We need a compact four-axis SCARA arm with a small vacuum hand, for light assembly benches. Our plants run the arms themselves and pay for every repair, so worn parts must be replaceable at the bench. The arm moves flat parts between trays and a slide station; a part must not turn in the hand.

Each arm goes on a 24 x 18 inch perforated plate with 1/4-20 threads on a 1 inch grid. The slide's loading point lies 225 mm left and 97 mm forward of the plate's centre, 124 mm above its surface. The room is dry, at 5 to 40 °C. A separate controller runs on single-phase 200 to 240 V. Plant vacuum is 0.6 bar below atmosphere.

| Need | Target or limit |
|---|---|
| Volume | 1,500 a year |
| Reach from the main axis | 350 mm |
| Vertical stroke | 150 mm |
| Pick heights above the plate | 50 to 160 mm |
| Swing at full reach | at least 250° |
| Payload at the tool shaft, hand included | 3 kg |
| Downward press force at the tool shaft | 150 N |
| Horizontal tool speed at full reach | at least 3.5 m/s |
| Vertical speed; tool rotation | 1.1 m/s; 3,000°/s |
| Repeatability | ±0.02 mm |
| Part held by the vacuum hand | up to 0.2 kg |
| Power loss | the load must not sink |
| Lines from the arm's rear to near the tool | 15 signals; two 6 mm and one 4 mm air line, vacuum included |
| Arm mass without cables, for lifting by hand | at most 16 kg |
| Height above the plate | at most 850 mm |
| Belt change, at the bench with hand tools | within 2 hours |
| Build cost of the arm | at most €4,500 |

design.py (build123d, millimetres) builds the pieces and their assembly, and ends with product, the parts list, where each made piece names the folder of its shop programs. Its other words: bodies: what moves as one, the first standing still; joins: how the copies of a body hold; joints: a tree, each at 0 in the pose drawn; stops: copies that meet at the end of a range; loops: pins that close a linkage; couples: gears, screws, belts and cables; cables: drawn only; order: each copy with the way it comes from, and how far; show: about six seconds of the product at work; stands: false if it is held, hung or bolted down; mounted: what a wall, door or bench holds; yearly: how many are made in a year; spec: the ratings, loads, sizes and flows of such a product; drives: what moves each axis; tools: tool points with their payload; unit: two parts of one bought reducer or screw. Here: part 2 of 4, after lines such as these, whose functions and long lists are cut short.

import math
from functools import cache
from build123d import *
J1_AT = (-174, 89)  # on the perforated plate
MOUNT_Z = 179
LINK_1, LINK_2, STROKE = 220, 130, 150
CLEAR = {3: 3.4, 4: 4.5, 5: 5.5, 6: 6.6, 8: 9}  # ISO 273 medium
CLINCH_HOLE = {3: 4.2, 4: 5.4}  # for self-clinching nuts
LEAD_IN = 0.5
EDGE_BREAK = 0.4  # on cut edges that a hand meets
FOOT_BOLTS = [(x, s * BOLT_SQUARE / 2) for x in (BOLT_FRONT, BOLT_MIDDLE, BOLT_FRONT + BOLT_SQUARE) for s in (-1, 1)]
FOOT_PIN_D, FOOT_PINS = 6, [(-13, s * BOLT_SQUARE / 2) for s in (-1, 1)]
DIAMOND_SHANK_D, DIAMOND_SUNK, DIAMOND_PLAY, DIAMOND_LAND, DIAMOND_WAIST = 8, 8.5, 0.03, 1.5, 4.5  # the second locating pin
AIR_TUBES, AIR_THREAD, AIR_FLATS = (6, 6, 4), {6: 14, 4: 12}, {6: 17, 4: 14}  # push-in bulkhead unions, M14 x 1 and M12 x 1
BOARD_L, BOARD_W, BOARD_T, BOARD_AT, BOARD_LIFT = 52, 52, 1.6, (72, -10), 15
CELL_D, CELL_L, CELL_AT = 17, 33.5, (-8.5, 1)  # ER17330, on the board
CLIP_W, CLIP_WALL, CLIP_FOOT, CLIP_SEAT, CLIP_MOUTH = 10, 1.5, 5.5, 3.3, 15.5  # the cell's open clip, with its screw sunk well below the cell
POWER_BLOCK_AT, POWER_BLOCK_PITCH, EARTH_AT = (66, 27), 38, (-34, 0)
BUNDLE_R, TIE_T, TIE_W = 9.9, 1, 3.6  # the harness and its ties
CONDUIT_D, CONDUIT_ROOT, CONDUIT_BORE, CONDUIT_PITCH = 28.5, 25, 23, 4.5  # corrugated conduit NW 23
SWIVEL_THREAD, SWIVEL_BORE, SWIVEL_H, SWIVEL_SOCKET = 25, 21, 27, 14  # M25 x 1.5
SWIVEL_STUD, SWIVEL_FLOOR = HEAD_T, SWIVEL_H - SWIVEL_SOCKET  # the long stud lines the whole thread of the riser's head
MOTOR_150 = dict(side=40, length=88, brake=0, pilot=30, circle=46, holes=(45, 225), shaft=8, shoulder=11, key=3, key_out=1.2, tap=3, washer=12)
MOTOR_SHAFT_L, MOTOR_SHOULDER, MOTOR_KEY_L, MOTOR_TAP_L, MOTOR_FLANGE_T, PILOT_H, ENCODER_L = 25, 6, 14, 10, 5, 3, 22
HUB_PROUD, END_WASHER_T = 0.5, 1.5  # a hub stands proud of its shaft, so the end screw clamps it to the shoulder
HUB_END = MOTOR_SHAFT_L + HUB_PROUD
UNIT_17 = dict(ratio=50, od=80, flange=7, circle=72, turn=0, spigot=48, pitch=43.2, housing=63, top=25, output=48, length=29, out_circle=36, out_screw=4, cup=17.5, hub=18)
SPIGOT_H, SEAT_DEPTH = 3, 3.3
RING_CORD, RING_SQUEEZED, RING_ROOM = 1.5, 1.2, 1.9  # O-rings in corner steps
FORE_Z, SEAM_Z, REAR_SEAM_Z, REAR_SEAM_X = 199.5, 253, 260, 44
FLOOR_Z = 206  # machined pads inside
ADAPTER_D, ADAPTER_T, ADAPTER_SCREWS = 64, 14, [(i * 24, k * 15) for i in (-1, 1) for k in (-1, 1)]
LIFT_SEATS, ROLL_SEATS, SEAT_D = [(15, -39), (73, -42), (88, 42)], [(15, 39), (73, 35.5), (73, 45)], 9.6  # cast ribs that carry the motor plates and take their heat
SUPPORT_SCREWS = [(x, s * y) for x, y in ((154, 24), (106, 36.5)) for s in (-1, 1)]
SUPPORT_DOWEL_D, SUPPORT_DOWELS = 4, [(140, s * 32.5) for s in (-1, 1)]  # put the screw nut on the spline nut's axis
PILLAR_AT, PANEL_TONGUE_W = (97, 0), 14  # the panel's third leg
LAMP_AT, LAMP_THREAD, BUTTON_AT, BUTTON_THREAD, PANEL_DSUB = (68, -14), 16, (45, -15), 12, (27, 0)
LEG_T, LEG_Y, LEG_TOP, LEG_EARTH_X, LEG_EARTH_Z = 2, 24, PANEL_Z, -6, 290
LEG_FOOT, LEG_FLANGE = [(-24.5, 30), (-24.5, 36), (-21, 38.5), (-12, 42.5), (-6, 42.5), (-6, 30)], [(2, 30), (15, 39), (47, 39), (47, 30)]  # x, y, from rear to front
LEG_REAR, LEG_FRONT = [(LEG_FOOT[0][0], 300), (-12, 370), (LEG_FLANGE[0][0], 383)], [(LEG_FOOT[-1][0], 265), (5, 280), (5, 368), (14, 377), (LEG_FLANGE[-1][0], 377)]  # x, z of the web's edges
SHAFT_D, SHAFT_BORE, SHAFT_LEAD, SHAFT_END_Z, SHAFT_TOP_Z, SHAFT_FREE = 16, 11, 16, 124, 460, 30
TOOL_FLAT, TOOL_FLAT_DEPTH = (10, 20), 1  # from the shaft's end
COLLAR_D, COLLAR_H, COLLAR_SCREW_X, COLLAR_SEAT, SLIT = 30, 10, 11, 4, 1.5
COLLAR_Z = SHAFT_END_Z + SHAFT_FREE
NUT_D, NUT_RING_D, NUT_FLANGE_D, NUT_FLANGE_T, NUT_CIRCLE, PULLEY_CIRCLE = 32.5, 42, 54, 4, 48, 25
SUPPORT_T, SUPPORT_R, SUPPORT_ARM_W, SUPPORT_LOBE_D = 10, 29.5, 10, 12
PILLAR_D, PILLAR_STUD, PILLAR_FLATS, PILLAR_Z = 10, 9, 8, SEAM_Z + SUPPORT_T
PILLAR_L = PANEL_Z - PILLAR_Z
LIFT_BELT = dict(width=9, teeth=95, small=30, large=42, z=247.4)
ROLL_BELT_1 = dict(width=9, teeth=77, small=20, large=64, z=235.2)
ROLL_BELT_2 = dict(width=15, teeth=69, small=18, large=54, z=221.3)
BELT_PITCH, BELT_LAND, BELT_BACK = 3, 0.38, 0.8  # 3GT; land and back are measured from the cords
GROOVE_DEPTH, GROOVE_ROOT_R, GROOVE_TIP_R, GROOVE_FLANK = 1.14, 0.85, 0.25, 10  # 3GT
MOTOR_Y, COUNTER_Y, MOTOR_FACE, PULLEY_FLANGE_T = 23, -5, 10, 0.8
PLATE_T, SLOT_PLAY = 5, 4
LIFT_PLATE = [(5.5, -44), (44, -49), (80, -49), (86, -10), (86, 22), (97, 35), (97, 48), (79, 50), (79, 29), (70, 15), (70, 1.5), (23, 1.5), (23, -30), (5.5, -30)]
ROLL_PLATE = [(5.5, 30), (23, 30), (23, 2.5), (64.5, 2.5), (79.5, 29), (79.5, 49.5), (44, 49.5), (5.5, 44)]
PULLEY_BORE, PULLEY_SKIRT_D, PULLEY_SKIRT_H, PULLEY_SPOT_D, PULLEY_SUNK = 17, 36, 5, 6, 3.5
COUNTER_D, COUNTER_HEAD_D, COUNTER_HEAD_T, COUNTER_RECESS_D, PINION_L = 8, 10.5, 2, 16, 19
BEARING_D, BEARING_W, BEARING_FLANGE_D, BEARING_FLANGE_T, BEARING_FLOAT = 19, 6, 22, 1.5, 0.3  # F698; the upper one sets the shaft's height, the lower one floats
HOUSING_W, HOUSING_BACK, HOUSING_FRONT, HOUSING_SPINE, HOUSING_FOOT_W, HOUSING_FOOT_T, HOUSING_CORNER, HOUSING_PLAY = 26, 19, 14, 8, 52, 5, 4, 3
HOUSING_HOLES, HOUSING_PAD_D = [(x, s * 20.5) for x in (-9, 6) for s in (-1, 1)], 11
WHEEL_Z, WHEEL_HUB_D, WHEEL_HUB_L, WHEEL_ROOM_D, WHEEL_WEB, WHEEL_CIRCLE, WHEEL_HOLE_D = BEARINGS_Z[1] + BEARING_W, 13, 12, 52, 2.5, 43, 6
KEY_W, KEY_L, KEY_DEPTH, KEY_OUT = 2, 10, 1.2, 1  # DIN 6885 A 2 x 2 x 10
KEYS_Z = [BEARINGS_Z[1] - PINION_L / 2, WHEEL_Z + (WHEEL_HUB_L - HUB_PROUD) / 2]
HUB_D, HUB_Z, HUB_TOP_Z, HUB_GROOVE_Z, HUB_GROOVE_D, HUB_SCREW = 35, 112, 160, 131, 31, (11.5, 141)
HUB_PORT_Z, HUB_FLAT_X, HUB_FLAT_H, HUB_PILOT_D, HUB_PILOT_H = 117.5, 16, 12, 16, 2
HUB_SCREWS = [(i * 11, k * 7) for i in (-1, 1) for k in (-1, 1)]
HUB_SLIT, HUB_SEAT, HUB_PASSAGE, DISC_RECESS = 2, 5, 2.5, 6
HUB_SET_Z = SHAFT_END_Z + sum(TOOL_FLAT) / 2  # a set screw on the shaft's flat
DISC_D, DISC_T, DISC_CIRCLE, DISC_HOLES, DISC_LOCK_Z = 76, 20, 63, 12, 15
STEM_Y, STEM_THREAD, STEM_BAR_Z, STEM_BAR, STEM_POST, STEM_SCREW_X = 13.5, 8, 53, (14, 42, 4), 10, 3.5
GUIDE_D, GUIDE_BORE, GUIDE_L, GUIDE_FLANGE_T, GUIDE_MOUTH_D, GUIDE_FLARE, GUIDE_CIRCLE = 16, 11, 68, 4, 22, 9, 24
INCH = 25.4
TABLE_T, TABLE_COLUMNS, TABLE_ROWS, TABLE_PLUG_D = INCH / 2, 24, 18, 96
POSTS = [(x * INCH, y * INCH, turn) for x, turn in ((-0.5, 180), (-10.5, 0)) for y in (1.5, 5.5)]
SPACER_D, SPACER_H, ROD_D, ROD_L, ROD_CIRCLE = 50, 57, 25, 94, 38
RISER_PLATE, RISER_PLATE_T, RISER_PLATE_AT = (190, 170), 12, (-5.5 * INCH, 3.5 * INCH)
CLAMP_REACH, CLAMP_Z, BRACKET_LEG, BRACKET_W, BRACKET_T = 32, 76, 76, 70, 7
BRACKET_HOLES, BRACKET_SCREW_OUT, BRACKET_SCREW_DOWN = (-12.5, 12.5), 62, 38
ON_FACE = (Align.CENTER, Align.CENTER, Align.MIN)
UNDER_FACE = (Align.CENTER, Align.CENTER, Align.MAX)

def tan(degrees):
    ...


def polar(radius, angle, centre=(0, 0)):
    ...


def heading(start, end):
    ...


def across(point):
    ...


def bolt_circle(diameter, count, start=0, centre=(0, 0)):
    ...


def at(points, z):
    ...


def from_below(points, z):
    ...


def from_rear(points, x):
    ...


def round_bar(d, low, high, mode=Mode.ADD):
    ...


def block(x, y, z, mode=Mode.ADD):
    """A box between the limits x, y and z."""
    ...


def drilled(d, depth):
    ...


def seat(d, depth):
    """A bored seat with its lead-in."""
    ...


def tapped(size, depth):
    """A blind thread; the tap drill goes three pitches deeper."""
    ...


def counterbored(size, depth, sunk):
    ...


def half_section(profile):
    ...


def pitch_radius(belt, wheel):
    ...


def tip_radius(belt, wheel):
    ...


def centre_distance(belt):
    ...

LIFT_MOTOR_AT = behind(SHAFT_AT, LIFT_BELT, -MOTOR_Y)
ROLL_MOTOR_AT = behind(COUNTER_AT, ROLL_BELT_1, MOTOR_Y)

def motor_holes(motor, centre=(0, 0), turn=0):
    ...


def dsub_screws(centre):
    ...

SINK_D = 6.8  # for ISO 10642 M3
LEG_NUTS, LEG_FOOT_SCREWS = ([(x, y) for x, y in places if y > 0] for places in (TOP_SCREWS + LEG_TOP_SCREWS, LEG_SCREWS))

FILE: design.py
@cache
def make_left_panel_leg():
    """A C of sheet from the frame to the underside of the user panel."""
    bent = LEG_FOOT[0][1]
    with BuildPart() as channel:
        with BuildSketch(Plane.YZ):
            for inset, mode in ((0, Mode.ADD), (LEG_T, Mode.SUBTRACT)):
                with Locations((LEG_Y + inset, SEAM_Z + inset)):
                    RectangleRounded(40, LEG_TOP - SEAM_Z - 2 * inset, 2 * LEG_T - inset, align=Align.MIN, mode=mode)
        extrude(amount=60, both=True)
    with BuildPart() as leg:
        with BuildSketch(Plane.XZ.offset(-bent)):
            Polygon((LEG_FOOT[0][0], SEAM_Z), (LEG_FOOT[-1][0], SEAM_Z), *LEG_FRONT, (LEG_FLANGE[-1][0], LEG_TOP), (LEG_FLANGE[0][0], LEG_TOP), *LEG_REAR[::-1], align=None)
        extrude(amount=bent - LEG_Y)
        add(channel.part, mode=Mode.INTERSECT)
        for outline, z in ((LEG_FOOT, SEAM_Z), (LEG_FLANGE, LEG_TOP - LEG_T)):
            with BuildSketch(Plane.XY.offset(z)):
                Polygon(*outline[::-1], align=None)
            extrude(amount=LEG_T)
        with at(LEG_FOOT_SCREWS, SEAM_Z + LEG_T):
            drilled(CLEAR[4], LEG_T)
        with at(LEG_NUTS, LEG_TOP):
            drilled(CLINCH_HOLE[3], LEG_T)
        with Locations(Location((LEG_EARTH_X, LEG_Y, LEG_EARTH_Z), (90, 0, 0))):
            drilled(CLINCH_HOLE[4], LEG_T)
    return leg.part


@cache
def make_right_panel_leg():
    with BuildPart() as leg:
        mirror(make_left_panel_leg(), about=Plane.XZ)
    return leg.part


# ---------------------------------------------------------------- the forearm's mechanism

MOTOR_RING_CORD, MOTOR_RING_ROOM = 1, 1.3
ADAPTER_PROFILE = [
    (UNIT_17["spigot"] / 2 + RING_SQUEEZED, 0, 0.3), (ADAPTER_D / 2 - 0.01, 0, LEAD_IN), (ADAPTER_D / 2 - 0.01, ADAPTER_T, LEAD_IN),
    (MOTOR_150["pilot"] / 2 + 0.8 * MOTOR_RING_CORD, ADAPTER_T, 0.2), (MOTOR_150["pilot"] / 2 + 0.8 * MOTOR_RING_CORD, ADAPTER_T - MOTOR_RING_ROOM),
    (MOTOR_150["pilot"] / 2, ADAPTER_T - MOTOR_RING_ROOM), (MOTOR_150["pilot"] / 2, SEAT_DEPTH), (UNIT_17["spigot"] / 2, SEAT_DEPTH),
    (UNIT_17["spigot"] / 2, RING_ROOM), (UNIT_17["spigot"] / 2 + RING_SQUEEZED, RING_ROOM)]


@cache
def make_elbow_adapter():
    """Centres motor, reducer and frame on one another."""
    with BuildPart() as adapter:
        revolve(half_section(ADAPTER_PROFILE), Axis.Z)
        with at(ADAPTER_SCREWS, ADAPTER_T):
            drilled(CLEAR[3], ADAPTER_T)
        with at(motor_holes(MOTOR_150, turn=90), ADAPTER_T):
            tapped(4, 7)
    return adapter.part


RELIEF_D, RELIEF_W = 3.8, 1.6  # behind the pillar's M5 stud
PILLAR_PROFILE = [(0, -PILLAR_STUD), (2.5, -PILLAR_STUD, 0.6), (2.5, -RELIEF_W), (RELIEF_D / 2, -RELIEF_W), (RELIEF_D / 2, 0), (PILLAR_D / 2, 0, 0.3), (PILLAR_D / 2, PILLAR_L, 0.3), (0, PILLAR_L)]
PILLAR_FLAT_H = 6


@cache
def make_pillar():
    """Stands on the screw nut's support, and carries the front of the user panel."""
    with BuildPart() as pillar:
        revolve(half_section(PILLAR_PROFILE), Axis.Z)
        with at([(0, 0)], PILLAR_L):
            tapped(3, 8)
        for s in (-1, 1):
            block((-PILLAR_D, PILLAR_D), (s * PILLAR_FLATS / 2, s * PILLAR_D), (PILLAR_L - PILLAR_FLAT_H, PILLAR_L), Mode.SUBTRACT)
    return pillar.part


def motor_plate(outline, seats, motor):
    """Slides on its seats along x, to tension the belt, and leads the motor's heat into the frame."""
    with BuildPart() as plate:
        with BuildSketch() as plan:
            Polygon(*outline, align=None)
            fillet(plan.vertices(), 2)
            with Locations(*seats):
                SlotCenterToCenter(SLOT_PLAY, CLEAR[4], mode=Mode.SUBTRACT)
            for places, d in (([motor], MOTOR_150["pilot"] + 0.3), (motor_holes(MOTOR_150, motor, 90), 4)):
                with Locations(*places):
                    Circle(d / 2, mode=Mode.SUBTRACT)
        extrude(amount=PLATE_T)
    return plate.part


@cache
def make_lift_motor_plate():
    return motor_plate(LIFT_PLATE, LIFT_SEATS, LIFT_MOTOR_AT)


@cache
def make_roll_motor_plate():
    return motor_plate(ROLL_PLATE, ROLL_SEATS, ROLL_MOTOR_AT)


SUPPORT_HOLES, SUPPORT_DOWEL_HOLES, SUPPORT_STUD = ([(x - LINK_2, y) for x, y in places] for places in (SUPPORT_SCREWS, SUPPORT_DOWELS, [PILLAR_AT]))


def support_outline():
    """A ring with four arms and the pillar's lobe; each front arm takes in a dowel."""
    with BuildSketch() as outline:
        Circle(SUPPORT_R)
        for places, width in ((SUPPORT_HOLES + SUPPORT_DOWEL_HOLES, SUPPORT_ARM_W), (SUPPORT_STUD, SUPPORT_LOBE_D)):
            for x, y in places:
                SlotCenterPoint((x / 2, y / 2), (x, y), width)
        for screw, dowel in zip(SUPPORT_HOLES, SUPPORT_DOWEL_HOLES):
            SlotCenterPoint([(a + b) / 2 for a, b in zip(screw, dowel)], dowel, SUPPORT_ARM_W)
        fillet([v for v in outline.vertices() if abs(math.hypot(v.X, v.Y) - SUPPORT_R) < 0.01 and abs(v.Y) > 1], 3)
    return outline.sketch


@cache
def make_screw_nut_support():
    with BuildPart() as support:
        extrude(support_outline(), SUPPORT_T)
        with at([(0, 0)], SUPPORT_T):
            seat(NUT_RING_D, SUPPORT_T)
        for places, d in ((bolt_circle(NUT_CIRCLE, 6), 3), (SUPPORT_HOLES, CLEAR[4]), (SUPPORT_DOWEL_HOLES, SUPPORT_DOWEL_D + 0.01), (SUPPORT_STUD, 5)):
            with at(places, SUPPORT_T):
                drilled(d, SUPPORT_T)
    return support.part


def tooth_edges(place):
    """One pitch of the 3GT form, as lines (two points) and arcs (three): tip radius, flank, root, flank, tip radius, land.

    place(s, out) gives the point s along the cords from the groove's middle, and out from them.
    """
    root = polar(GROOVE_ROOT_R, -GROOVE_FLANK, (0, GROOVE_ROOT_R - GROOVE_DEPTH))
    rise = GROOVE_TIP_R * (math.sin(math.radians(GROOVE_FLANK)) - 1)
    flank = root[0] + (rise - root[1]) * tan(GROOVE_FLANK), rise
    centre = polar(GROOVE_TIP_R, -GROOVE_FLANK, flank)
    tip = [flank, polar(GROOVE_TIP_R, 135 - GROOVE_FLANK / 2, centre), (centre[0], 0)]

    def other(points):
        return [(-s, out) for s, out in points[::-1]]

    edges = [other(tip), other([root, flank]), [*other([root]), (0, -GROOVE_DEPTH), root], [root, flank], tip, [tip[2], (BELT_PITCH / 2, 0), (BELT_PITCH - centre[0], 0)]]
    return [[place(s, out - BELT_LAND) for s, out in edge] for edge in edges]


def toothed_wire(edges):
    def straight(a, *rest):
        return abs((rest[0][0] - a[0]) * (rest[-1][1] - a[1]) - (rest[0][1] - a[1]) * (rest[-1][0] - a[0])) < 1e-4

    return Wire([Edge.make_line(edge[0], edge[-1]) if straight(*edge) else Edge.make_three_point_arc(*edge) for edge in edges])


def pulley_edges(belt, wheel, turn=0):
    """The whole rim, with a groove at this angle."""
    r = pitch_radius(belt, wheel)
    return [edge for k in range(belt[wheel]) for edge in tooth_edges(lambda s, out: polar(r + out, turn + math.degrees((k * BELT_PITCH + s) / r)))]


def toothed_bar(belt, wheel, low, high, turn=0):
    extrude(Pos(0, 0, low) * Face(toothed_wire(pulley_edges(belt, wheel, turn))), high - low, dir=(0, 0, 1))


# The made pulleys are turned from 3GT pulley bar; their profiles reach past its tips. z = 0 bears on the nut, which the recess centres
NUT_SEAT_R, LIFT_FACE, ROLL_FACE = NUT_D / 2 + 0.015, (0, 10), (-3.5, 12)
LIFT_RIM, ROLL_RIM, WHEEL_RIM = (tip_radius(belt, "large") + 0.5 for belt in (LIFT_BELT, ROLL_BELT_2, ROLL_BELT_1))
LIFT_PULLEY_PROFILE = [
    (PULLEY_BORE / 2, 0), (NUT_SEAT_R, 0), (NUT_SEAT_R, -PULLEY_SKIRT_H, LEAD_IN), (PULLEY_SKIRT_D / 2, -PULLEY_SKIRT_H, 0.3), (PULLEY_SKIRT_D / 2, LIFT_FACE[0]),
    (LIFT_RIM, LIFT_FACE[0]), (LIFT_RIM, LIFT_FACE[1]), (PULLEY_BORE / 2, LIFT_FACE[1], 0.3)]
ROLL_PULLEY_PROFILE = [(PULLEY_BORE / 2, 0), (NUT_SEAT_R, 0), (NUT_SEAT_R, ROLL_FACE[0], LEAD_IN), (ROLL_RIM, ROLL_FACE[0]), (ROLL_RIM, ROLL_FACE[1]), (PULLEY_BORE / 2, ROLL_FACE[1], 0.3)]


def nut_pulley(profile, belt, top):
    with BuildPart() as pulley:
        toothed_bar(belt, "large", -PULLEY_SKIRT_H - 1, top + 1)
        revolve(half_section(profile), Axis.Z, mode=Mode.INTERSECT)
        with at(bolt_circle(PULLEY_CIRCLE, 6), top):
            drilled(CLEAR[3], top)
            drilled(PULLEY_SPOT_D, PULLEY_SUNK)
    return pulley.part


@cache
def make_lift_pulley():
    return nut_pulley(LIFT_PULLEY_PROFILE, LIFT_BELT, LIFT_FACE[1])


@cache
def make_roll_pulley():
    return nut_pulley(ROLL_PULLEY_PROFILE, ROLL_BELT_2, ROLL_FACE[1])


# z = 0 bears on the upper bearing's inner ring
WHEEL_FACE = [ROLL_BELT_1["z"] - WHEEL_Z + s * MOTOR_FACE / 2 for s in (-1, 1)]
WHEEL_FLOOR, WHEEL_BORE_R = WHEEL_FACE[1] - WHEEL_WEB, COUNTER_D / 2 + 0.01
WHEEL_PROFILE = [
    (WHEEL_BORE_R, 0, 0.3), (COUNTER_HEAD_D / 2, 0), (COUNTER_HEAD_D / 2, WHEEL_FLOOR), (WHEEL_ROOM_D / 2, WHEEL_FLOOR), (WHEEL_ROOM_D / 2, WHEEL_FACE[0], LEAD_IN),
    (WHEEL_RIM, WHEEL_FACE[0]), (WHEEL_RIM, WHEEL_FACE[1]), (WHEEL_HUB_D / 2, WHEEL_FACE[1]), (WHEEL_HUB_D / 2, WHEEL_HUB_L, 0.3), (WHEEL_BORE_R, WHEEL_HUB_L, 0.3)]


def keyway(bore, width, out, low, high):
    block((0, bore / 2 + out), (-width / 2, width / 2), (low, high), Mode.SUBTRACT)


@cache
def make_countershaft_wheel():
    """Dished over the upper bearing, so that its belt pulls in the bearing's plane; a key reaches the housing's screws through its holes."""
    with BuildPart() as wheel:
        toothed_bar(ROLL_BELT_1, "large", WHEEL_FACE[0] - 1, WHEEL_HUB_L + 1)
        revolve(half_section(WHEEL_PROFILE), Axis.Z, mode=Mode.INTERSECT)
        with at(bolt_circle(WHEEL_CIRCLE, 6), WHEEL_FACE[1]):
            drilled(WHEEL_HOLE_D, WHEEL_WEB)
        keyway(COUNTER_D, KEY_W, KEY_OUT, 0, WHEEL_HUB_L)
    return wheel.part


COUNTER_L = WHEEL_Z + WHEEL_HUB_L - HUB_PROUD - FLOOR_Z  # from the head, on which the lower bearing sits
COUNTER_PROFILE = [(0, -COUNTER_HEAD_T), (COUNTER_HEAD_D / 2, -COUNTER_HEAD_T, 0.3), (COUNTER_HEAD_D / 2, 0), (COUNTER_D / 2, 0), (COUNTER_D / 2, COUNTER_L, LEAD_IN), (0, COUNTER_L)]


@cache
def make_countershaft():
    """One diameter, 8 j5; the end screw clamps both inner rings and both pulleys against its head."""
    with BuildPart() as shaft:
        revolve(half_section(COUNTER_PROFILE), Axis.Z)
        with at([(0, 0)], COUNTER_L):
            tapped(3, 8)
        with BuildSketch(Plane.YZ.offset(COUNTER_D / 2 - KEY_DEPTH)):
            with Locations(*[(0, z - FLOOR_Z) for z in KEYS_Z]):
                SlotOverall(KEY_L, KEY_W, rotation=90)
        extrude(amount=KEY_W, mode=Mode.SUBTRACT)
    return shaft.part


HOUSING_H, HOUSING_RECESS = WHEEL_Z - BEARING_FLANGE_T - FLOOR_Z, BEARING_FLANGE_T + BEARING_FLOAT
HOUSING_WINDOW = BEARING_W, BEARING_W + PINION_L + BEARING_FLOAT


def housing_foot():
    with BuildSketch() as outline:
        with Locations((-HOUSING_BACK, 0)):
            RectangleRounded(HOUSING_BACK + HOUSING_FRONT, HOUSING_FOOT_W, HOUSING_CORNER, align=(Align.MIN, Align.CENTER))
    return outline.sketch


def housing_body():
    with BuildSketch() as outline:
        Rectangle(HOUSING_BACK, HOUSING_W, align=(Align.MAX, Align.CENTER))
        fillet(outline.vertices().group_by(Axis.X)[0], HOUSING_CORNER)
        Circle(HOUSING_W / 2)
    return outline.sketch


@cache
def make_countershaft_housing():
    """A C with both bearing seats bored in line; it slides on the frame's floor, to tension the second belt."""
    with BuildPart() as housing:
        extrude(housing_foot(), HOUSING_FOOT_T)
        extrude(housing_body(), HOUSING_H)
        block((HOUSING_SPINE - HOUSING_BACK, HOUSING_W), (-HOUSING_W, HOUSING_W), HOUSING_WINDOW, Mode.SUBTRACT)
        with at([(0, 0)], HOUSING_H):
            seat(BEARING_D, HOUSING_H)
        with from_below([(0, 0)], 0):
            drilled(BEARING_FLANGE_D + 0.5, HOUSING_RECESS)
        with from_below([(0, 0)], HOUSING_RECESS):
            seat(BEARING_D, LEAD_IN)
        with BuildSketch():
            with Locations(*HOUSING_HOLES):
                SlotCenterToCenter(HOUSING_PLAY, CLEAR[4])
        extrude(amount=HOUSING_FOOT_T, mode=Mode.SUBTRACT)
    return housing.part


# ---------------------------------------------------------------- on the shaft: collars, tube guide and hand

SHAFT_SEAT_R = SHAFT_D / 2 + 0.01
COLLAR_PROFILE = [(SHAFT_SEAT_R, 0, LEAD_IN), (COLLAR_D / 2, 0, LEAD_IN), (COLLAR_D / 2, COLLAR_H, LEAD_IN), (SHAFT_SEAT_R, COLLAR_H, LEAD_IN)]
GUIDE_SCREWS = bolt_circle(GUIDE_CIRCLE, 3, 60)


def clamp_screw_place(x, z, seat_y):
    """Across a slit on +x; the head bears on the -y side."""
    return Location((x, -seat_y, z), (90, 0, 0))


def clamp_hole(size, x, z, seat_y, reach):
    with Locations(clamp_screw_place(x, z, reach)):
        drilled(size, 2 * reach)
        drilled(CLEAR[size], reach)
        drilled(2 * size, reach - seat_y)


@cache
def make_stop_collar():
    with BuildPart() as collar:
        revolve(half_section(COLLAR_PROFILE), Axis.Z)
        block((0, COLLAR_D), (-SLIT / 2, SLIT / 2), (0, COLLAR_H), Mode.SUBTRACT)
        clamp_hole(3, COLLAR_SCREW_X, COLLAR_H / 2, COLLAR_SEAT, COLLAR_D / 2)
        with at(GUIDE_SCREWS, COLLAR_H):
            drilled(3, COLLAR_H)
    return collar.part


GUIDE_PROFILE = [
    (GUIDE_BORE / 2, 0, LEAD_IN), (COLLAR_D / 2, 0, 0.3), (COLLAR_D / 2, GUIDE_FLANGE_T, 0.3), (GUIDE_D / 2, GUIDE_FLANGE_T), (GUIDE_D / 2, GUIDE_L - GUIDE_FLARE),
    (GUIDE_MOUTH_D / 2, GUIDE_L - 2), (GUIDE_MOUTH_D / 2, GUIDE_L, LEAD_IN), (GUIDE_MOUTH_D / 2 - 2, GUIDE_L), (GUIDE_BORE / 2, GUIDE_L - GUIDE_FLARE)]


@cache
def make_tube_guide():
    with BuildPart() as guide:
        revolve(half_section(GUIDE_PROFILE), Axis.Z)
        with at(GUIDE_SCREWS, GUIDE_FLANGE_T):
            drilled(CLEAR[3], GUIDE_FLANGE_T)
    return guide.part


HUB_L, HUB_FLOOR, HUB_NECK, HUB_SHROUD, HUB_PORT = (z - HUB_Z for z in (HUB_TOP_Z, SHAFT_END_Z, HUB_GROOVE_Z, COLLAR_Z - 0.3, HUB_PORT_Z))
HUB_PROFILE = [
    (0, -HUB_PILOT_H), (HUB_PILOT_D / 2 - 0.02, -HUB_PILOT_H, LEAD_IN), (HUB_PILOT_D / 2 - 0.02, 0), (HUB_D / 2, 0, 0.3),
    (HUB_D / 2, HUB_NECK), (HUB_GROOVE_D / 2, HUB_NECK), (HUB_GROOVE_D / 2, HUB_NECK + HUB_SLIT), (HUB_D / 2, HUB_NECK + HUB_SLIT), (HUB_D / 2, HUB_L, LEAD_IN),
    (COLLAR_D / 2 + 0.5, HUB_L, 0.3), (COLLAR_D / 2 + 0.5, HUB_SHROUD), (SHAFT_SEAT_R, HUB_SHROUD, LEAD_IN), (SHAFT_SEAT_R, HUB_FLOOR), (0, HUB_FLOOR)]


@cache
def make_tool_hub():
    """Clamps on the shaft's end, and leads the vacuum from its bore to a side port."""
    with BuildPart() as hub:
        revolve(half_section(HUB_PROFILE), Axis.Z)
        block((0, HUB_D), (-HUB_SLIT / 2, HUB_SLIT / 2), (HUB_NECK, HUB_L), Mode.SUBTRACT)
        block((0, HUB_D), (-HUB_D, HUB_D), (HUB_NECK, HUB_NECK + HUB_SLIT), Mode.SUBTRACT)
        clamp_hole(4, HUB_SCREW[0], HUB_SCREW[1] - HUB_Z, HUB_SEAT, HUB_D / 2)
        block((HUB_FLAT_X, HUB_D), (-HUB_D, HUB_D), (0, HUB_FLAT_H), Mode.SUBTRACT)
        with at([(0, 0)], HUB_FLOOR):
            tapped(5, 4.5)
        with from_rear([(0, HUB_PORT)], HUB_FLAT_X):
            tapped(5, 5)
            drilled(HUB_PASSAGE, HUB_FLAT_X)
        with from_below(HUB_SCREWS, 0):
            tapped(4, 8)
        with Locations(Location((-HUB_D / 2, 0, HUB_SET_Z - HUB_Z), (0, -90, 0))):
            drilled(4, HUB_D / 2)
    return hub.part


DISC_PROFILE = [(0, 0), (DISC_D / 2, 0, LEAD_IN), (DISC_D / 2, DISC_T, LEAD_IN), (HUB_PILOT_D / 2, DISC_T, LEAD_IN), (HUB_PILOT_D / 2, DISC_T - DISC_RECESS), (0, DISC_T - DISC_RECESS)]
STEM_SCREWS = [(s * STEM_SCREW_X, 0) for s in (-1, 1)]
STEMS = [(0, s * STEM_Y) for s in (-1, 1)]
DISC_Z, DISC_SUNK = HUB_Z - DISC_T, 6


@cache
def make_tool_disc():
    with BuildPart() as disc:
        revolve(half_section(DISC_PROFILE), Axis.Z)
        with from_below(HUB_SCREWS, 0):
            counterbored(4, DISC_T, DISC_SUNK)
        with at(STEM_SCREWS, DISC_T):
            drilled(CLEAR[3], DISC_T)
        with at(bolt_circle(DISC_CIRCLE, DISC_HOLES), DISC_T):
            drilled(CLEAR[3], DISC_T)
        with from_rear([(0, DISC_LOCK_Z)], DISC_D / 2):  # a thread for locking a pin in the first hole
            drilled(3, (DISC_D - DISC_CIRCLE) / 2)
    return disc.part


BRACKET_H = DISC_Z - STEM_BAR_Z


def stem_bracket_outline():
    """The T, across (y) and up (z)."""
    with BuildSketch() as outline:
        Rectangle(*STEM_BAR[1:], align=(Align.CENTER, Align.MIN))
        Rectangle(STEM_POST, BRACKET_H, align=(Align.CENTER, Align.MIN))
    return outline.sketch


@cache
def make_stem_bracket():
    with BuildPart() as bracket:
        extrude(Plane.YZ * stem_bracket_outline(), STEM_BAR[0] / 2, both=True)
        with at(STEMS, STEM_BAR[2]):
            drilled(STEM_THREAD + 0.2, STEM_BAR[2])
        with at(STEM_SCREWS, BRACKET_H):
            tapped(3, 8)
    return bracket.part


# ---------------------------------------------------------------- riser under the robot

QUARTER, QUARTER_PITCH = INCH / 4, INCH / 20  # 1/4-20 UNC
SPACER_PROFILE = [(0, 0), (SPACER_D / 2, 0, LEAD_IN), (SPACER_D / 2, SPACER_H, 1), (0, SPACER_H)]
ROD_SCREWS, STUD_DEPTH = bolt_circle(ROD_CIRCLE, 4, 45), 12


@cache
def make_post_spacer():
    with BuildPart() as spacer:
        revolve(half_section(SPACER_PROFILE), Axis.Z)
        with from_below([(0, 0)], 0):
            drilled(QUARTER, STUD_DEPTH)
            drilled(5.1, STUD_DEPTH + 4)
        with at(ROD_SCREWS, SPACER_H):
            tapped(4, 9)
    return spacer.part


RISER_PLATE_Z = MOUNT_Z - RISER_PLATE_T
PLATE_BOLTS, PLATE_PINS = ([(J1_AT[0] + x - RISER_PLATE_AT[0], J1_AT[1] + y - RISER_PLATE_AT[1]) for x, y in places] for places in (FOOT_BOLTS, FOOT_PINS))
FOOT_PIN_L, FOOT_PIN_SUNK = 16, 8
PLATE_SCREWS = [polar(CLAMP_REACH + BRACKET_SCREW_OUT, turn, (x - RISER_PLATE_AT[0], y + dy - RISER_PLATE_AT[1])) for x, y, turn in POSTS for dy in BRACKET_HOLES]


def riser_plate_outline():
    with BuildSketch() as outline:
        RectangleRounded(*RISER_PLATE, 10)
    return outline.sketch

@cache
def make_riser_plate():
    with BuildPart() as plate:
        extrude(riser_plate_outline(), RISER_PLATE_T)
        chamfer(plate.edges().filter_by(Plane.XY), EDGE_BREAK)
        for places, size in ((PLATE_BOLTS, 8), (PLATE_SCREWS, 6)):
            with at(places, RISER_PLATE_T):
                drilled(size, RISER_PLATE_T)
        with at(PLATE_PINS, RISER_PLATE_T):  # the dowel and the diamond pin that locate the robot's foot
            drilled(FOOT_PIN_D - 0.2, RISER_PLATE_T)
        with at(PLATE_PINS[:1], RISER_PLATE_T):
            drilled(FOOT_PIN_D - 0.02, FOOT_PIN_SUNK)
        with at(PLATE_PINS[1:], RISER_PLATE_T):
            drilled(DIAMOND_SHANK_D - 0.2, DIAMOND_SUNK)
            drilled(DIAMOND_SHANK_D - 0.02, FOOT_PIN_SUNK)
    return plate.part


TABLE_PLUG_T = 3


@cache
def make_table_plug():
    with BuildPart() as plug:
        Cylinder(TABLE_PLUG_D / 2 - 1, TABLE_PLUG_T, align=ON_FACE)
        with at([POSTS[0][:2]], TABLE_PLUG_T):
            drilled(CLEAR[6], TABLE_PLUG_T)
    return plug.part


# ---------------------------------------------------------------- standard parts

def hexagon(flats, low, high, mode=Mode.ADD):
    with BuildSketch(Plane.XY.offset(low)) as outline:
        RegularPolygon(flats / 2, 6, major_radius=False)
    extrude(outline.sketch, high - low, mode=mode)


@cache
def ring(bore, d, high):
    """Washers, spacers and bearing rings."""
    with BuildPart() as part:
        round_bar(d, 0, high)
        round_bar(bore, 0, high, Mode.SUBTRACT)
    return part.part


def bearing_rings():
    """F698: inner and outer ring, with the flange at z = 0."""
    bore, race, rim, flange = COUNTER_D / 2, 5.5, BEARING_D / 2, BEARING_FLANGE_D / 2
    return (turned((bore, 0, 0.3), (race, 0), (race, BEARING_W), (bore, BEARING_W, 0.3)),
            turned((race, 0), (flange, 0), (flange, BEARING_FLANGE_T), (rim, BEARING_FLANGE_T), (rim, BEARING_W, 0.3), (race, BEARING_W)))


def dowel(d, length):
    """ISO 2338."""
    return turned((0, 0), (d / 2, 0, d / 10), (d / 2, length, d / 10), (0, length))


def diamond_pin():
    """Its wider shank is pressed in, and is captive under the foot. Its head bears on two lands, on x, and gives way along y, toward the round pin."""
    shank, head, shoulder = DIAMOND_SHANK_D / 2, (FOOT_PIN_D - DIAMOND_PLAY) / 2, FOOT_PIN_L / 2
    land = math.sqrt(head**2 - (DIAMOND_LAND / 2) ** 2), DIAMOND_LAND / 2
    with BuildPart() as pin:
        revolve(half_section([(0, 0), (shank, 0, DIAMOND_SHANK_D / 10), (shank, shoulder), (head, shoulder), (head, FOOT_PIN_L, LEAD_IN), (0, FOOT_PIN_L)]), Axis.Z)
        with BuildSketch(Plane.XY.offset(shoulder)):
            Polygon((0, DIAMOND_WAIST / 2), land, (FOOT_PIN_D, land[1]), (0, FOOT_PIN_D), align=None)
            mirror(about=Plane.YZ)
            mirror(about=Plane.XZ)
        extrude(amount=FOOT_PIN_L - shoulder, dir=(0, 0, 1), mode=Mode.SUBTRACT)
    return pin.part


@cache
def turned(*profile):
    with BuildPart() as part:
        revolve(half_section(list(profile)), Axis.Z)
    return part.part


def socket_screw(head, size, length, key):
    top = head[-1][1]
    with BuildPart() as screw:
        revolve(half_section([(0, -length), (size / 2, -length, 0.12 * size), *head, (0, top)]), Axis.Z)
        hexagon(key, top - 0.45 * size, top, Mode.SUBTRACT)
    return screw.part


@cache
def cap_screw(size, length):
    """ISO 4762, and its 1/4 inch kin."""
    d, key = {3: (5.5, 2.5), 4: (7, 3), 5: (8.5, 4), 6: (10, 5), 8: (13, 6), QUARTER: (9.5, 4.8)}[size]
    return socket_screw([(size / 2, 0), (d / 2, 0), (d / 2, size, 0.1 * size)], size, length, key)


@cache
def button_screw(size, length):
    """ISO 7380."""
    high = 0.55 * size
    return socket_screw([(size / 2, 0), (0.95 * size, 0), (0.95 * size, 0.15 * high), (0.86 * size, 0.4 * high), (0.4 * size, high)], size, length, 0.5 * size + 0.5)


@cache
def sunk_screw(length):
    """ISO 10642 M3."""
    return socket_screw([(1.5, -1.86), (3.36, 0)], 3, length, 2)


@cache
def set_screw(size, length):
    """ISO 4026."""
    return socket_screw([(size / 2, 0)], size, length, size / 2)


@cache
def hex_bolt(length):
    """ISO 4017 M8."""
    with BuildPart() as bolt:
        hexagon(13, 0, 5.3)
        round_bar(8, -length, 0)
    return bolt.part


@cache
def nut(size, flats, high):
    with BuildPart() as part:
        hexagon(flats, 0, high)
        round_bar(size, 0, high, Mode.SUBTRACT)
    return part.part


@cache
def o_ring(bore, cord):
    with BuildPart() as part:
        Torus((bore + cord) / 2, cord / 2)
    return part.part


@cache
def standoff():
    with BuildPart() as part:
        hexagon(5.5, 0, BOARD_LIFT)
        round_bar(3, -6, 0)
        round_bar(3, BOARD_LIFT - 7, BOARD_LIFT, Mode.SUBTRACT)
    return part.part


@cache
def parallel_key():
    with BuildPart() as key:
        with BuildSketch(Plane.YZ):
            SlotOverall(KEY_L, KEY_W, rotation=90)
        extrude(amount=KEY_W)
    return key.part


def clinch_nut(size):
    """Its body stands on z = 0, and its shank sinks into the sheet."""
    r, high = {3: (3.15, 1.5), 4: (3.95, 2)}[size]
    return turned((size / 2, -0.9), (CLINCH_HOLE[size] / 2, -0.9), (CLINCH_HOLE[size] / 2, 0), (r, 0), (r, high), (size / 2, high))


def tie_circle(near, half):
    """The radius of a tie round the harness and a tongue, whose far corners lie at near and to each side by half; and how far it is off centre."""
    offset = (half**2 + near**2 - BUNDLE_R**2) / (2 * (BUNDLE_R + near))
    return BUNDLE_R + offset, offset


def cable_tie(radius):
    """Round a bundle on the z axis, with its head on +y."""
    with BuildPart() as tie:
        add(Pos(0, 0, -TIE_W / 2) * ring(2 * radius, 2 * (radius + TIE_T), TIE_W))
        block((-2.2, 2.2), (radius + TIE_T / 2, radius + 4), (-TIE_W / 2 - 1, TIE_W / 2))
    return tie.part


def cell_clip():
    """Open at the top; the cell lies along y and lifts out by hand."""
    axis = CLIP_FOOT + CELL_D / 2
    with BuildPart() as clip:
        with BuildSketch(Plane.XZ):
            Rectangle(12, axis / 2, align=(Align.CENTER, Align.MIN))
            with Locations((0, axis)):
                Circle(CELL_D / 2 + CLIP_WALL)
                Circle(CELL_D / 2, mode=Mode.SUBTRACT)
                Polygon((CLIP_MOUTH / 2, 0), (CLIP_MOUTH / 2, 4), (CLIP_MOUTH / 2 + 5, 12), (-CLIP_MOUTH / 2 - 5, 12), (-CLIP_MOUTH / 2, 4), (-CLIP_MOUTH / 2, 0), align=None, mode=Mode.SUBTRACT)
        extrude(amount=CLIP_W / 2, both=True)
        with at([(0, 0)], CLIP_SEAT):
            CounterSinkHole(CLEAR[3] / 2, SINK_D / 2, counter_sink_angle=90)
    return clip.part


# ---------------------------------------------------------------- bought drives

SOCKET = (9, 10, 12)


def motor_section(motor, low, high):
    """Square, with the corners cleared for the screws."""
    side = motor["side"]
    with BuildSketch(Plane.XY.offset(low)) as section:
        Rectangle(side, side)
        with GridLocations(side, side, 2, 2):
            RectangleRounded(*[side - motor["circle"] / math.sqrt(2) + 8.6] * 2, 4, mode=Mode.SUBTRACT)
    extrude(section.sketch, high - low)


def motor_sockets(motor):
    """The middles of the power plug, the encoder's plug and the brake's; their leads leave to the side."""
    return [(motor["side"] / 2 + SOCKET[0] / 2, 0, 10 + z - motor["length"]) for z in (ENCODER_L + motor["brake"], 0, ENCODER_L)]


def motor_plug(place):
    with Locations(place):
        Box(*SOCKET)
        with Locations((SOCKET[0] / 2, 0, 0)):
            Box(1.6, 3, 6)  # its latch


def servo_motor(motor):
    """Stator, rotor and encoder. The flange's face is z = 0, and the shaft, with its key on +x, points along +z."""
    tail, shaft, core = ENCODER_L - motor["length"], motor["shoulder"], motor["side"] / 2
    rear = tail + motor["brake"]
    with BuildPart() as stator:
        motor_section(motor, rear, -MOTOR_FLANGE_T)
        with BuildSketch():
            RectangleRounded(motor["side"], motor["side"], 3)
        extrude(amount=-MOTOR_FLANGE_T)
        round_bar(motor["pilot"] - 0.02, 0, PILOT_H)
        with at(motor_holes(motor), 0):
            drilled(CLEAR[4], MOTOR_FLANGE_T)
        round_bar(core + 1, rear + 7.9, -9.9, Mode.SUBTRACT)
        round_bar(shaft + 0.06, rear, PILOT_H, Mode.SUBTRACT)
        motor_plug(motor_sockets(motor)[0])
    with BuildPart() as rotor:
        round_bar(shaft, tail - 8, MOTOR_SHOULDER)
        round_bar(motor["shaft"], MOTOR_SHOULDER, MOTOR_SHAFT_L)
        round_bar(core, rear + 8, -10)
        round_bar(core, tail - 9, tail - 8)  # the encoder's disc
        with BuildSketch(Plane.YZ):
            with Locations((0, (MOTOR_SHOULDER + MOTOR_SHAFT_L) / 2)):
                SlotOverall(MOTOR_KEY_L, motor["key"], rotation=90)
        extrude(amount=motor["shaft"] / 2 + motor["key_out"])
        with at([(0, 0)], MOTOR_SHAFT_L):
            drilled(motor["tap"], MOTOR_TAP_L)
    with BuildPart() as encoder:
        motor_section(motor, -motor["length"], tail)
        round_bar(core + 3, 3 - motor["length"], tail, Mode.SUBTRACT)
        motor_plug(motor_sockets(motor)[1])
    return stator.part, rotor.part, encoder.part


def motor_brake(motor):
    """Coil body, armature and friction disc, built in between stator and encoder; the springs press the disc on the stator's end."""
    tail, shaft = ENCODER_L - motor["length"], motor["shoulder"]
    face, disc, armature = tail + motor["brake"], 4, 3
    with BuildPart() as body:
        motor_section(motor, tail, face)
        round_bar(32, face - disc - armature - 0.1, face, Mode.SUBTRACT)
        round_bar(shaft + 1, tail, face, Mode.SUBTRACT)
        motor_plug(motor_sockets(motor)[2])
    return body.part, Pos(0, 0, face - disc - armature) * ring(shaft + 1, 31.8, armature), Pos(0, 0, face - disc + 0.02) * ring(shaft, 30, disc - 0.04)


def motor_keyway(motor, low, high):
    keyway(motor["shaft"], motor["key"], motor["key_out"] + 0.2, low, high)


def end_washer(motor):
    return ring(motor["tap"] + 0.3, motor["washer"], END_WASHER_T)


def strain_wave(unit, motor, behind):
    """Circular spline, bearing ring, lip seal, flexspline, output ring and wave generator. The mounting face is z = 0, and the motor's flange lies so far behind it."""
    flange, top, length, r, out = unit["flange"], unit["top"], unit["length"], unit["pitch"] / 2, unit["output"] / 2 - 0.01
    cup, bore, shoulder, end = unit["cup"], motor["shaft"] / 2, MOTOR_SHOULDER - behind, HUB_END - behind
    race, lip = cup + 3.3, top - 2.2
    with BuildPart() as spline:
        revolve(half_section([(r + 0.2, -SPIGOT_H), (unit["spigot"] / 2 - 0.01, -SPIGOT_H, 0.3), (unit["spigot"] / 2 - 0.01, 0), (unit["od"] / 2, 0, 0.3), (unit["od"] / 2, flange, 0.3), (r + 0.2, flange)]), Axis.Z)
        with at(bolt_circle(unit["circle"], 8, unit["turn"]), flange):
            drilled(4, flange)
        if unit is UNIT_17:
            with at(ADAPTER_SCREWS, flange):
                drilled(3, flange)
    bearing = turned((out + 0.05, flange), (unit["housing"] / 2, flange), (unit["housing"] / 2, top, LEAD_IN), (out + 4, top), (out + 4, lip), (out + 0.05, lip), (out + 0.05, race + 1.8), (out + 1.85, race), (out + 0.05, race - 1.8))
    seal = turned((out, lip + 0.8), (out + 4, lip), (out + 4, top), (out, top - 0.4))
    flexspline = turned((r - 0.5, 0), (r, 0), (r, cup + 1.2, LEAD_IN), (0, cup + 1.2), (0, cup), (r - 0.5, cup))
    with BuildPart() as output:
        revolve(half_section([(0, cup + 1.2), (out, cup + 1.2), (out, race - 1.8), (out + 1.8, race), (out, race + 1.8), (out, length, LEAD_IN), (0, length)]), Axis.Z)
        with at(bolt_circle(unit["out_circle"], 8), length):
            drilled(unit["out_screw"], 9)
    with BuildPart() as wave:  # its hub sits on the shaft's shoulder, which sets it in the tooth zone
        hub = unit["hub"] / 2
        revolve(half_section([(bore, shoulder, 0.3), (hub, shoulder), (hub, 1), (r - 0.55, 1), (r - 0.55, flange, LEAD_IN), (hub, flange), (hub, end), (bore, end)]), Axis.Z)
        motor_keyway(motor, shoulder, end)
    return spline.part, bearing, seal, flexspline, output.part, wave.part


SPLINE_GROOVES, GROOVE_R, GROOVE_OUT, SHAFT_L = 4, 1.2, 0.5, SHAFT_TOP_Z - SHAFT_END_Z


def spline_rods(d, low, high, mode):
    with PolarLocations(SHAFT_D / 2 + GROOVE_OUT, SPLINE_GROOVES, 45):
        round_bar(d, low, high, mode)


@cache
def screw_spline_shaft():
    """16 h7, with a helical and four straight ball grooves; a flat and a conical mark at the tool end."""
    start = SHAFT_FREE + COLLAR_H + 4
    with BuildPart() as turn:
        with BuildLine() as helix:
            Helix(SHAFT_LEAD, SHAFT_LEAD, SHAFT_D / 2 + GROOVE_OUT)
        with BuildSketch(Plane.XZ):
            with Locations((SHAFT_D / 2 + GROOVE_OUT, 0)):
                Circle(1.6)
        sweep(path=helix.line, is_frenet=True)
    with BuildPart() as shaft:
        revolve(half_section([(SHAFT_BORE / 2, 0), (SHAFT_D / 2, 0, LEAD_IN), (SHAFT_D / 2, SHAFT_L, LEAD_IN), (SHAFT_BORE / 2, SHAFT_L)]), Axis.Z)
        for k in range(int((SHAFT_L - start) / SHAFT_LEAD)):
            add(Location((0, 0, start + k * SHAFT_LEAD), (0, 0, 10)) * turn.part, mode=Mode.SUBTRACT)
        spline_rods(2 * GROOVE_R, 0, SHAFT_L, Mode.SUBTRACT)
        block((-SHAFT_D, TOOL_FLAT_DEPTH - SHAFT_D / 2), (-SHAFT_D, SHAFT_D), TOOL_FLAT, Mode.SUBTRACT)
        with Locations(Location((0, SHAFT_D / 2, 15), (-90, 0, 0))):
            Cone(0, 1.5, 1.5, align=UNDER_FACE, mode=Mode.SUBTRACT)
    return shaft.part


def rotary_nut(length, ring_low, flange, splined):
    r, rows = NUT_D / 2, (ring_low + 5, ring_low + 15)
    ridges = [point for z in rows for point in ((0, z - 1.5), (1.5, z), (0, z + 1.5))]
    with BuildPart() as inner:
        revolve(half_section([(SHAFT_D / 2 + 0.03, 0, LEAD_IN), (r, 0, LEAD_IN), *[(r + out, z) for out, z in ridges], (r, length, LEAD_IN), (SHAFT_D / 2 + 0.03, length, LEAD_IN)]), Axis.Z)
        if splined:
            spline_rods(2 * GROOVE_R - 0.06, 2, length - 2, Mode.ADD)
        with (at if splined else from_below)(bolt_circle(PULLEY_CIRCLE, 6), length if splined else 0):
            drilled(3, 9)
    with BuildPart() as outer:
        seat_r = NUT_RING_D / 2 - 0.01
        outside = [(seat_r, ring_low, LEAD_IN), (seat_r, flange), (NUT_FLANGE_D / 2, flange), (NUT_FLANGE_D / 2, flange + NUT_FLANGE_T), (seat_r, flange + NUT_FLANGE_T), (seat_r, ring_low + 20)]
        revolve(half_section([(r + 0.05, ring_low), *outside, (r + 0.05, ring_low + 20), *[(r + 0.05 + out, z) for out, z in ridges[::-1]]]), Axis.Z)
        with at(bolt_circle(NUT_CIRCLE, 6), flange + NUT_FLANGE_T):
            drilled(CLEAR[3], NUT_FLANGE_T)
    return inner.part, outer.part


def belt_point(belt, s, out):
    """s along the pitch line, clockwise from the top of the small pulley, and out from it; the large pulley stands on +x."""
    small, large, apart = pitch_radius(belt, "small"), pitch_radius(belt, "large"), centre_distance(belt)
    lean = math.asin((small - large) / apart)
    run, wrap = apart * math.cos(lean), large * (math.pi - 2 * lean)
    if s < run:
        return (small + out) * math.sin(lean) + s * math.cos(lean), (small + out) * math.cos(lean) - s * math.sin(lean)
    if s < run + wrap:
        return polar(large + out, math.degrees(math.pi / 2 - lean - (s - run) / large), (apart, 0))
    if s < 2 * run + wrap:
        return across(belt_point(belt, 2 * run + wrap - s - 1e-9, out))
    return polar(small + out, math.degrees(lean - math.pi / 2 - (s - 2 * run - wrap) / small))


def timing_belt(belt):
    """3GT: its teeth fill the grooves, so the mesh has no play."""
    apart, loop_l = centre_distance(belt), belt["teeth"] * BELT_PITCH
    teeth = [edge for k in range(belt["teeth"]) for edge in tooth_edges(lambda s, out: belt_point(belt, ((k + 0.5) * BELT_PITCH + s) % loop_l, out + 0.02))]
    small, large = (pitch_radius(belt, wheel) + BELT_BACK for wheel in ("small", "large"))
    lean = 90 + math.degrees(math.asin((large - small) / apart))
    a, b = polar(small, lean), polar(large, lean, (apart, 0))
    with BuildLine() as back:
        ThreePointArc(a, (-small, 0), across(a))
        Line(across(a), across(b))
        ThreePointArc(across(b), (apart + large, 0), b)
        Line(b, a)
    with BuildPart() as loop:
        extrude(Face(back.wire(), [toothed_wire(teeth)]), belt["width"] / 2, both=True)
    return loop.part


def groove_turn(belt, wheel, start, end):
    """The angle at which a pulley's groove meets a tooth of the belt that runs from start to end."""
    centre = (centre_distance(belt), 0) if wheel == "large" else (0, 0)
    teeth = [belt_point(belt, (k + 0.5) * BELT_PITCH, 0) for k in range(belt["teeth"])]
    return (heading(start, end) + heading(centre, (max if wheel == "large" else min)(teeth))) % (360 / belt[wheel])


def stock_pulley(belt, turn, face, length, hub, key, key_out):
    """A flanged pinion with bore 8 and a keyway on +x; its teeth lie between the two heights of face."""
    low, high = face
    with BuildPart() as pulley:
        toothed_bar(belt, "small", low, high, turn)
        for z in (low - PULLEY_FLANGE_T, high):
            round_bar(2 * tip_radius(belt, "small") + 4, z, z + PULLEY_FLANGE_T)
        round_bar(hub, 0, length)
        with from_below([(0, 0)], 0):
            seat(COUNTER_D, length)
        keyway(COUNTER_D, key, key_out, 0, length)
    return pulley.part


def motor_pulley(belt, start, end):
    """Hangs on a motor's shaft, from its shoulder."""
    face = PULLEY_FLANGE_T, PULLEY_FLANGE_T + MOTOR_FACE
    return stock_pulley(belt, 180 - groove_turn(belt, "small", start, end), face, HUB_END - MOTOR_SHOULDER, 14, MOTOR_150["key"], MOTOR_150["key_out"] + 0.2)


# ---------------------------------------------------------------- bought fittings and electrics

AIR_MOUTH, AIR_GRIP, AIR_NUT_H, AIR_RING_H = 18, 13, 3, 3


@cache
def bulkhead_union(tube):
    """Push-in at both ends, with collet and seal inside its threaded barrel; its hexagon, under z = 0, bears on the inside of the panel."""
    barrel, collar = AIR_MOUTH - AIR_RING_H, tube + 5.5
    with BuildPart() as union:
        round_bar(AIR_THREAD[tube], -barrel, barrel)
        hexagon(AIR_FLATS[tube], -4, 0)
        round_bar(collar - 3, -AIR_MOUTH, AIR_MOUTH)
        for low in (-AIR_MOUTH, AIR_MOUTH - 1.5):  # the release rings
            round_bar(collar, low, low + 1.5)
        round_bar(tube - 1.5, -AIR_MOUTH, AIR_MOUTH, Mode.SUBTRACT)
        for low in (-AIR_MOUTH, AIR_MOUTH - AIR_GRIP):
            round_bar(tube, low, low + AIR_GRIP, Mode.SUBTRACT)
    return union.part


def air_plug(tube):
    return turned((0, -AIR_GRIP), (tube / 2, -AIR_GRIP, LEAD_IN), (tube / 2, 2), (1.6, 4), (1.6, 14), (3.5, 14), (3.5, 16, LEAD_IN), (0, 16))


DSUB_FLANGE_T, DSUB_DEPTH, DSUB_PLUG_Y = 1, 17, 7


@cache
def d_sub():
    """Its flange, under z = 0, bears on the inside of the panel; the user cable plugs into its back."""
    with BuildPart() as socket:
        with BuildSketch():
            RectangleRounded(12.5, 39, 1)
            with Locations(*dsub_screws((0, 0))):
                Circle(1.6, mode=Mode.SUBTRACT)
        extrude(amount=-DSUB_FLANGE_T)
        with BuildSketch() as shell:
            Trapezoid(24.7, 7.9, 80, rotation=90)
            fillet(shell.vertices(), 2)
        extrude(amount=6)
        with BuildSketch():
            RectangleRounded(10.7, 27.5, 2)
        extrude(amount=-8)
        block((-3, 3), (DSUB_PLUG_Y - 6, DSUB_PLUG_Y + 6), (-DSUB_DEPTH, -8))
        with at([(x, 2.74 * (k - (count - 1) / 2)) for x, count in ((1.42, 8), (-1.42, 7)) for k in range(count)], 6):
            drilled(1.1, 4)
    return socket.part


JACK_H, JACK_STUD = 4, 7


@cache
def jack_post():
    """Holds the socket, and takes the plug's locking screw."""
    with BuildPart() as post:
        hexagon(5, 0, JACK_H)
        round_bar(3, -JACK_STUD, 0)
        round_bar(3, 1, JACK_H, Mode.SUBTRACT)
    return post.part


def flutes(d, low, high, count):
    with PolarLocations(d / 2 + 0.6, count):
        round_bar(3, low, high, Mode.SUBTRACT)


TONGUE_R, TONGUE_W, TONGUE_L = 11.6, 6, 5


def swivel_neck(play):
    return [(12.5 + play, 5 + play), (12.5 + play, 9 - play), (13.5 + play, 9 - play), (13.5 + play, 11 + play), (12.5 + play, 11 + play), (12.5 + play, SWIVEL_FLOOR)]


@cache
def swivel_body():
    """Its stud ends in a rounded mouth and in a tongue, to which the harness is tied."""
    with BuildPart() as tongue:
        round_bar(2 * TONGUE_R, -SWIVEL_STUD - TONGUE_L, 0)
        round_bar(SWIVEL_BORE, -SWIVEL_STUD - TONGUE_L, 0, Mode.SUBTRACT)
        block((-TONGUE_R, 0), (-TONGUE_W / 2, TONGUE_W / 2), (-SWIVEL_STUD - TONGUE_L, 0), Mode.INTERSECT)
    with BuildPart() as body:
        revolve(half_section([(0, -SWIVEL_STUD), (SWIVEL_THREAD / 2, -SWIVEL_STUD), *swivel_neck(0)[:-1], (12.5, SWIVEL_FLOOR - 0.2), (0, SWIVEL_FLOOR - 0.2)]), Axis.Z)
        hexagon(30, 0, 5)
        round_bar(SWIVEL_BORE, -SWIVEL_STUD, SWIVEL_H, Mode.SUBTRACT)
        fillet(body.edges().filter_by(GeomType.CIRCLE).group_by(SortBy.RADIUS)[0], 1)
        add(tongue.part)
    return body.part


@cache
def swivel_socket():
    """Turns on the body's neck; its claw catches in the conduit's second groove."""
    bore, claw = CONDUIT_D / 2 + 0.1, SWIVEL_FLOOR + 1.72 * CONDUIT_PITCH
    with BuildPart() as socket:
        outside = [(bore, SWIVEL_H, LEAD_IN), (18, SWIVEL_H, 1.5), (18, 9, 1), (15, 9), (15, 5.05)]
        revolve(half_section([*swivel_neck(0.05), (bore, SWIVEL_FLOOR), (bore, claw - 0.6), (bore - 0.7, claw - 0.6), (bore, claw + 0.9), *outside]), Axis.Z)
        flutes(36, 11, SWIVEL_H, 16)
    return socket.part


GLAND_L = 30


@cache
def gland(size, cable):
    with BuildPart() as part:
        round_bar(size, -8, 0)
        hexagon(size + 7, 0, 6)
        round_bar(size + 3, 6, 12)
        hexagon(size + 6, 12, 22)
        with Locations((0, 0, 22)):
            Cone(size / 2 + 2.5, cable / 2 + 2.5, GLAND_L - 22, align=ON_FACE)
        round_bar(cable, -8, GLAND_L, Mode.SUBTRACT)
    return part.part


LAMP_BEZEL, LAMP_DEPTH, LAMP_PLUG_X, BUTTON_DEPTH, BUTTON_PLUG_L = 11, 22, 3.5, 15, 8


def lamp_body():
    with BuildPart() as lamp:
        revolve(half_section([(0, -14), (7, -14), (7, -9), (LAMP_THREAD / 2, -9), (LAMP_THREAD / 2, 0), (10, 0), (10, LAMP_BEZEL, LEAD_IN), (0, LAMP_BEZEL)]), Axis.Z)
        block((LAMP_PLUG_X - 2.5, LAMP_PLUG_X + 2.5), (-3, 3), (-LAMP_DEPTH, -14))  # its plug
    return lamp.part


def lamp_lens():
    with BuildPart() as lens:
        round_bar(19, 0, 13)
        fillet(lens.edges().sort_by(Axis.Z)[-1], 6)
        round_bar(13, 0, 9, Mode.SUBTRACT)
    return lens.part


def push_button():
    with BuildPart() as button:
        revolve(half_section([(0, -8), (BUTTON_THREAD / 2, -8), (BUTTON_THREAD / 2, 0), (7, 0), (7, 2.5, 1), (4.5, 2.5), (4.5, 4, LEAD_IN), (0, 4)]), Axis.Z)
        block((-BUTTON_PLUG_L / 2, BUTTON_PLUG_L / 2), (-3.5, 3.5), (-BUTTON_DEPTH, -8))  # its plug
    return button.part


def blind_plug():
    return turned((0, -8), (8, -8), (8, 0), (10, 0), (10, 3, 1), (0, 3))


POWER_BLOCK = (28, 16, 48)


LUG_T, LUG_L, LUG_BARREL = 0.8, 17, 4


@cache
def ring_terminal():
    """M4; the barrel points along +x."""
    with BuildPart() as lug:
        round_bar(8, 0, LUG_T)
        block((0, 8), (-1.5, 1.5), (0, LUG_T))
        with from_rear([(0, LUG_BARREL / 2 + 0.2)], 7):
            round_bar(LUG_BARREL, 0, LUG_L - 7)
        round_bar(4.3, 0, LUG_T, Mode.SUBTRACT)
    return lug.part


def power_connector():
    """A mated pair of housings on a foot; the cable enters from +x, the motors' leads from above."""
    with BuildPart() as part:
        Box(POWER_BLOCK_PITCH + 8, POWER_BLOCK[1], 3, align=ON_FACE)
        Box(*POWER_BLOCK, align=ON_FACE)
        block((-4, 4), (-POWER_BLOCK[1] / 2 - 1.5, 0), (20, 34))  # its latch
        with at([(s * POWER_BLOCK_PITCH / 2, 0) for s in (-1, 1)], 3):
            drilled(CLEAR[3], 3)
    return part.part


POWER_CABLE_D, SIGNAL_CABLE_D, POWER_PLUG_H, SIGNAL_PLUG_H = 15, 7, 44, 14


def power_plug():
    """A hood of two shells, with latch, keyed insert and gland; the cable leaves along +y at y = 0."""
    with BuildPart() as plug:
        for start, length, step in ((22, 34, 0), (56, 22, 2)):
            with BuildSketch(Plane.XZ.offset(start)):
                with Locations((0, POWER_PLUG_H / 2)):
                    RectangleRounded(34 - step, POWER_PLUG_H - 2 * step, 3)
            extrude(amount=length)
        block((-0.25, 0.25), (-56, -22), (POWER_PLUG_H - 0.5, POWER_PLUG_H), Mode.SUBTRACT)  # the shells' seam
        block((-14, 14), (-96, -78), (7, POWER_PLUG_H - 7))
        block((-7, 7), (-75, -64), (POWER_PLUG_H - 4, POWER_PLUG_H), Mode.SUBTRACT)  # the latch's window and button
        block((-6, 6), (-74, -65), (POWER_PLUG_H - 4, POWER_PLUG_H - 1))
        block((-5, 5), (-94, -78), (POWER_PLUG_H - 7, POWER_PLUG_H - 4))
        with from_rear([(y, POWER_PLUG_H / 2 + s * z) for y, z in ((-51, 15), (-29, 13)) for s in (-1, 1)], 17):
            sunk_head(5)
        with Locations(Location((0, -22, POWER_PLUG_H / 2), (-90, 0, 0))):
            round_bar(31, 0, 8)
            round_bar(34, 8, 12)
            round_bar(24, 12, 22)
        with Locations(Location((0, -96, POWER_PLUG_H / 2), (90, 0, 0))), GridLocations(6, 4.5, 4, 6):
            drilled(3, 8)
    return plug.part


def signal_plug():
    """A hood of two shells, with a latch on each side."""
    outline = [(-24, -42), (24, -42), (24, -16), (10, 0), (-10, 0), (-24, -16)]
    with BuildPart() as plug:
        with BuildSketch() as plan:
            Polygon(*outline, align=None)
        extrude(amount=SIGNAL_PLUG_H)
        chamfer(plug.edges().group_by(Axis.Z)[-1], 1.5)
        with BuildSketch(Plane.XY.offset(SIGNAL_PLUG_H / 2)):  # the shells' seam
            Polygon(*outline, align=None)
            add(offset(plan.sketch, -0.5, mode=Mode.PRIVATE), mode=Mode.SUBTRACT)
        extrude(amount=0.25, both=True, mode=Mode.SUBTRACT)
        block((-26, 26), (-34, -22), (4, SIGNAL_PLUG_H - 4))
        block((-5, 5), (-2, 0), (2, SIGNAL_PLUG_H - 2))
        block((-18, 18), (-48, -42), (3, SIGNAL_PLUG_H - 3))
        block((-16.5, 16.5), (-48, -43), (4.5, SIGNAL_PLUG_H - 4.5), Mode.SUBTRACT)
    return plug.part


def cord_plug():
    """M12; the cord leaves along -z at z = 0."""
    return turned((0, 0), (3.5, 0), (4, 10), (6, 14), (6, 30), (7.5, 30), (7.5, 42, LEAD_IN), (5.5, 42), (5.5, 36), (0, 36))


STEM_TOP, STEM_TIP, ELBOW_PORT_Z, TEE_OUT, TEE_REACH, INLET_H = 14, -36, 7, 9, 13, 17


def suction_stem():
    """A sprung cup holder; its shoulder, z = 0, lies on the bracket."""
    with BuildPart() as stem:
        revolve(half_section([(1, STEM_TIP), (1.8, STEM_TIP), (2.2, STEM_TIP + 1.5), (2, STEM_TIP + 1.5), (2, STEM_TIP + 4), (3.3, STEM_TIP + 4), (3.3, -23), (2.4, -23), (2.4, -18), (STEM_THREAD / 2, -18), (STEM_THREAD / 2, STEM_TOP), (2.5, STEM_TOP), (2.5, STEM_TOP - 5), (1, STEM_TOP - 5)]), Axis.Z)
        add(nut(STEM_THREAD, 11, 3))
    return stem.part
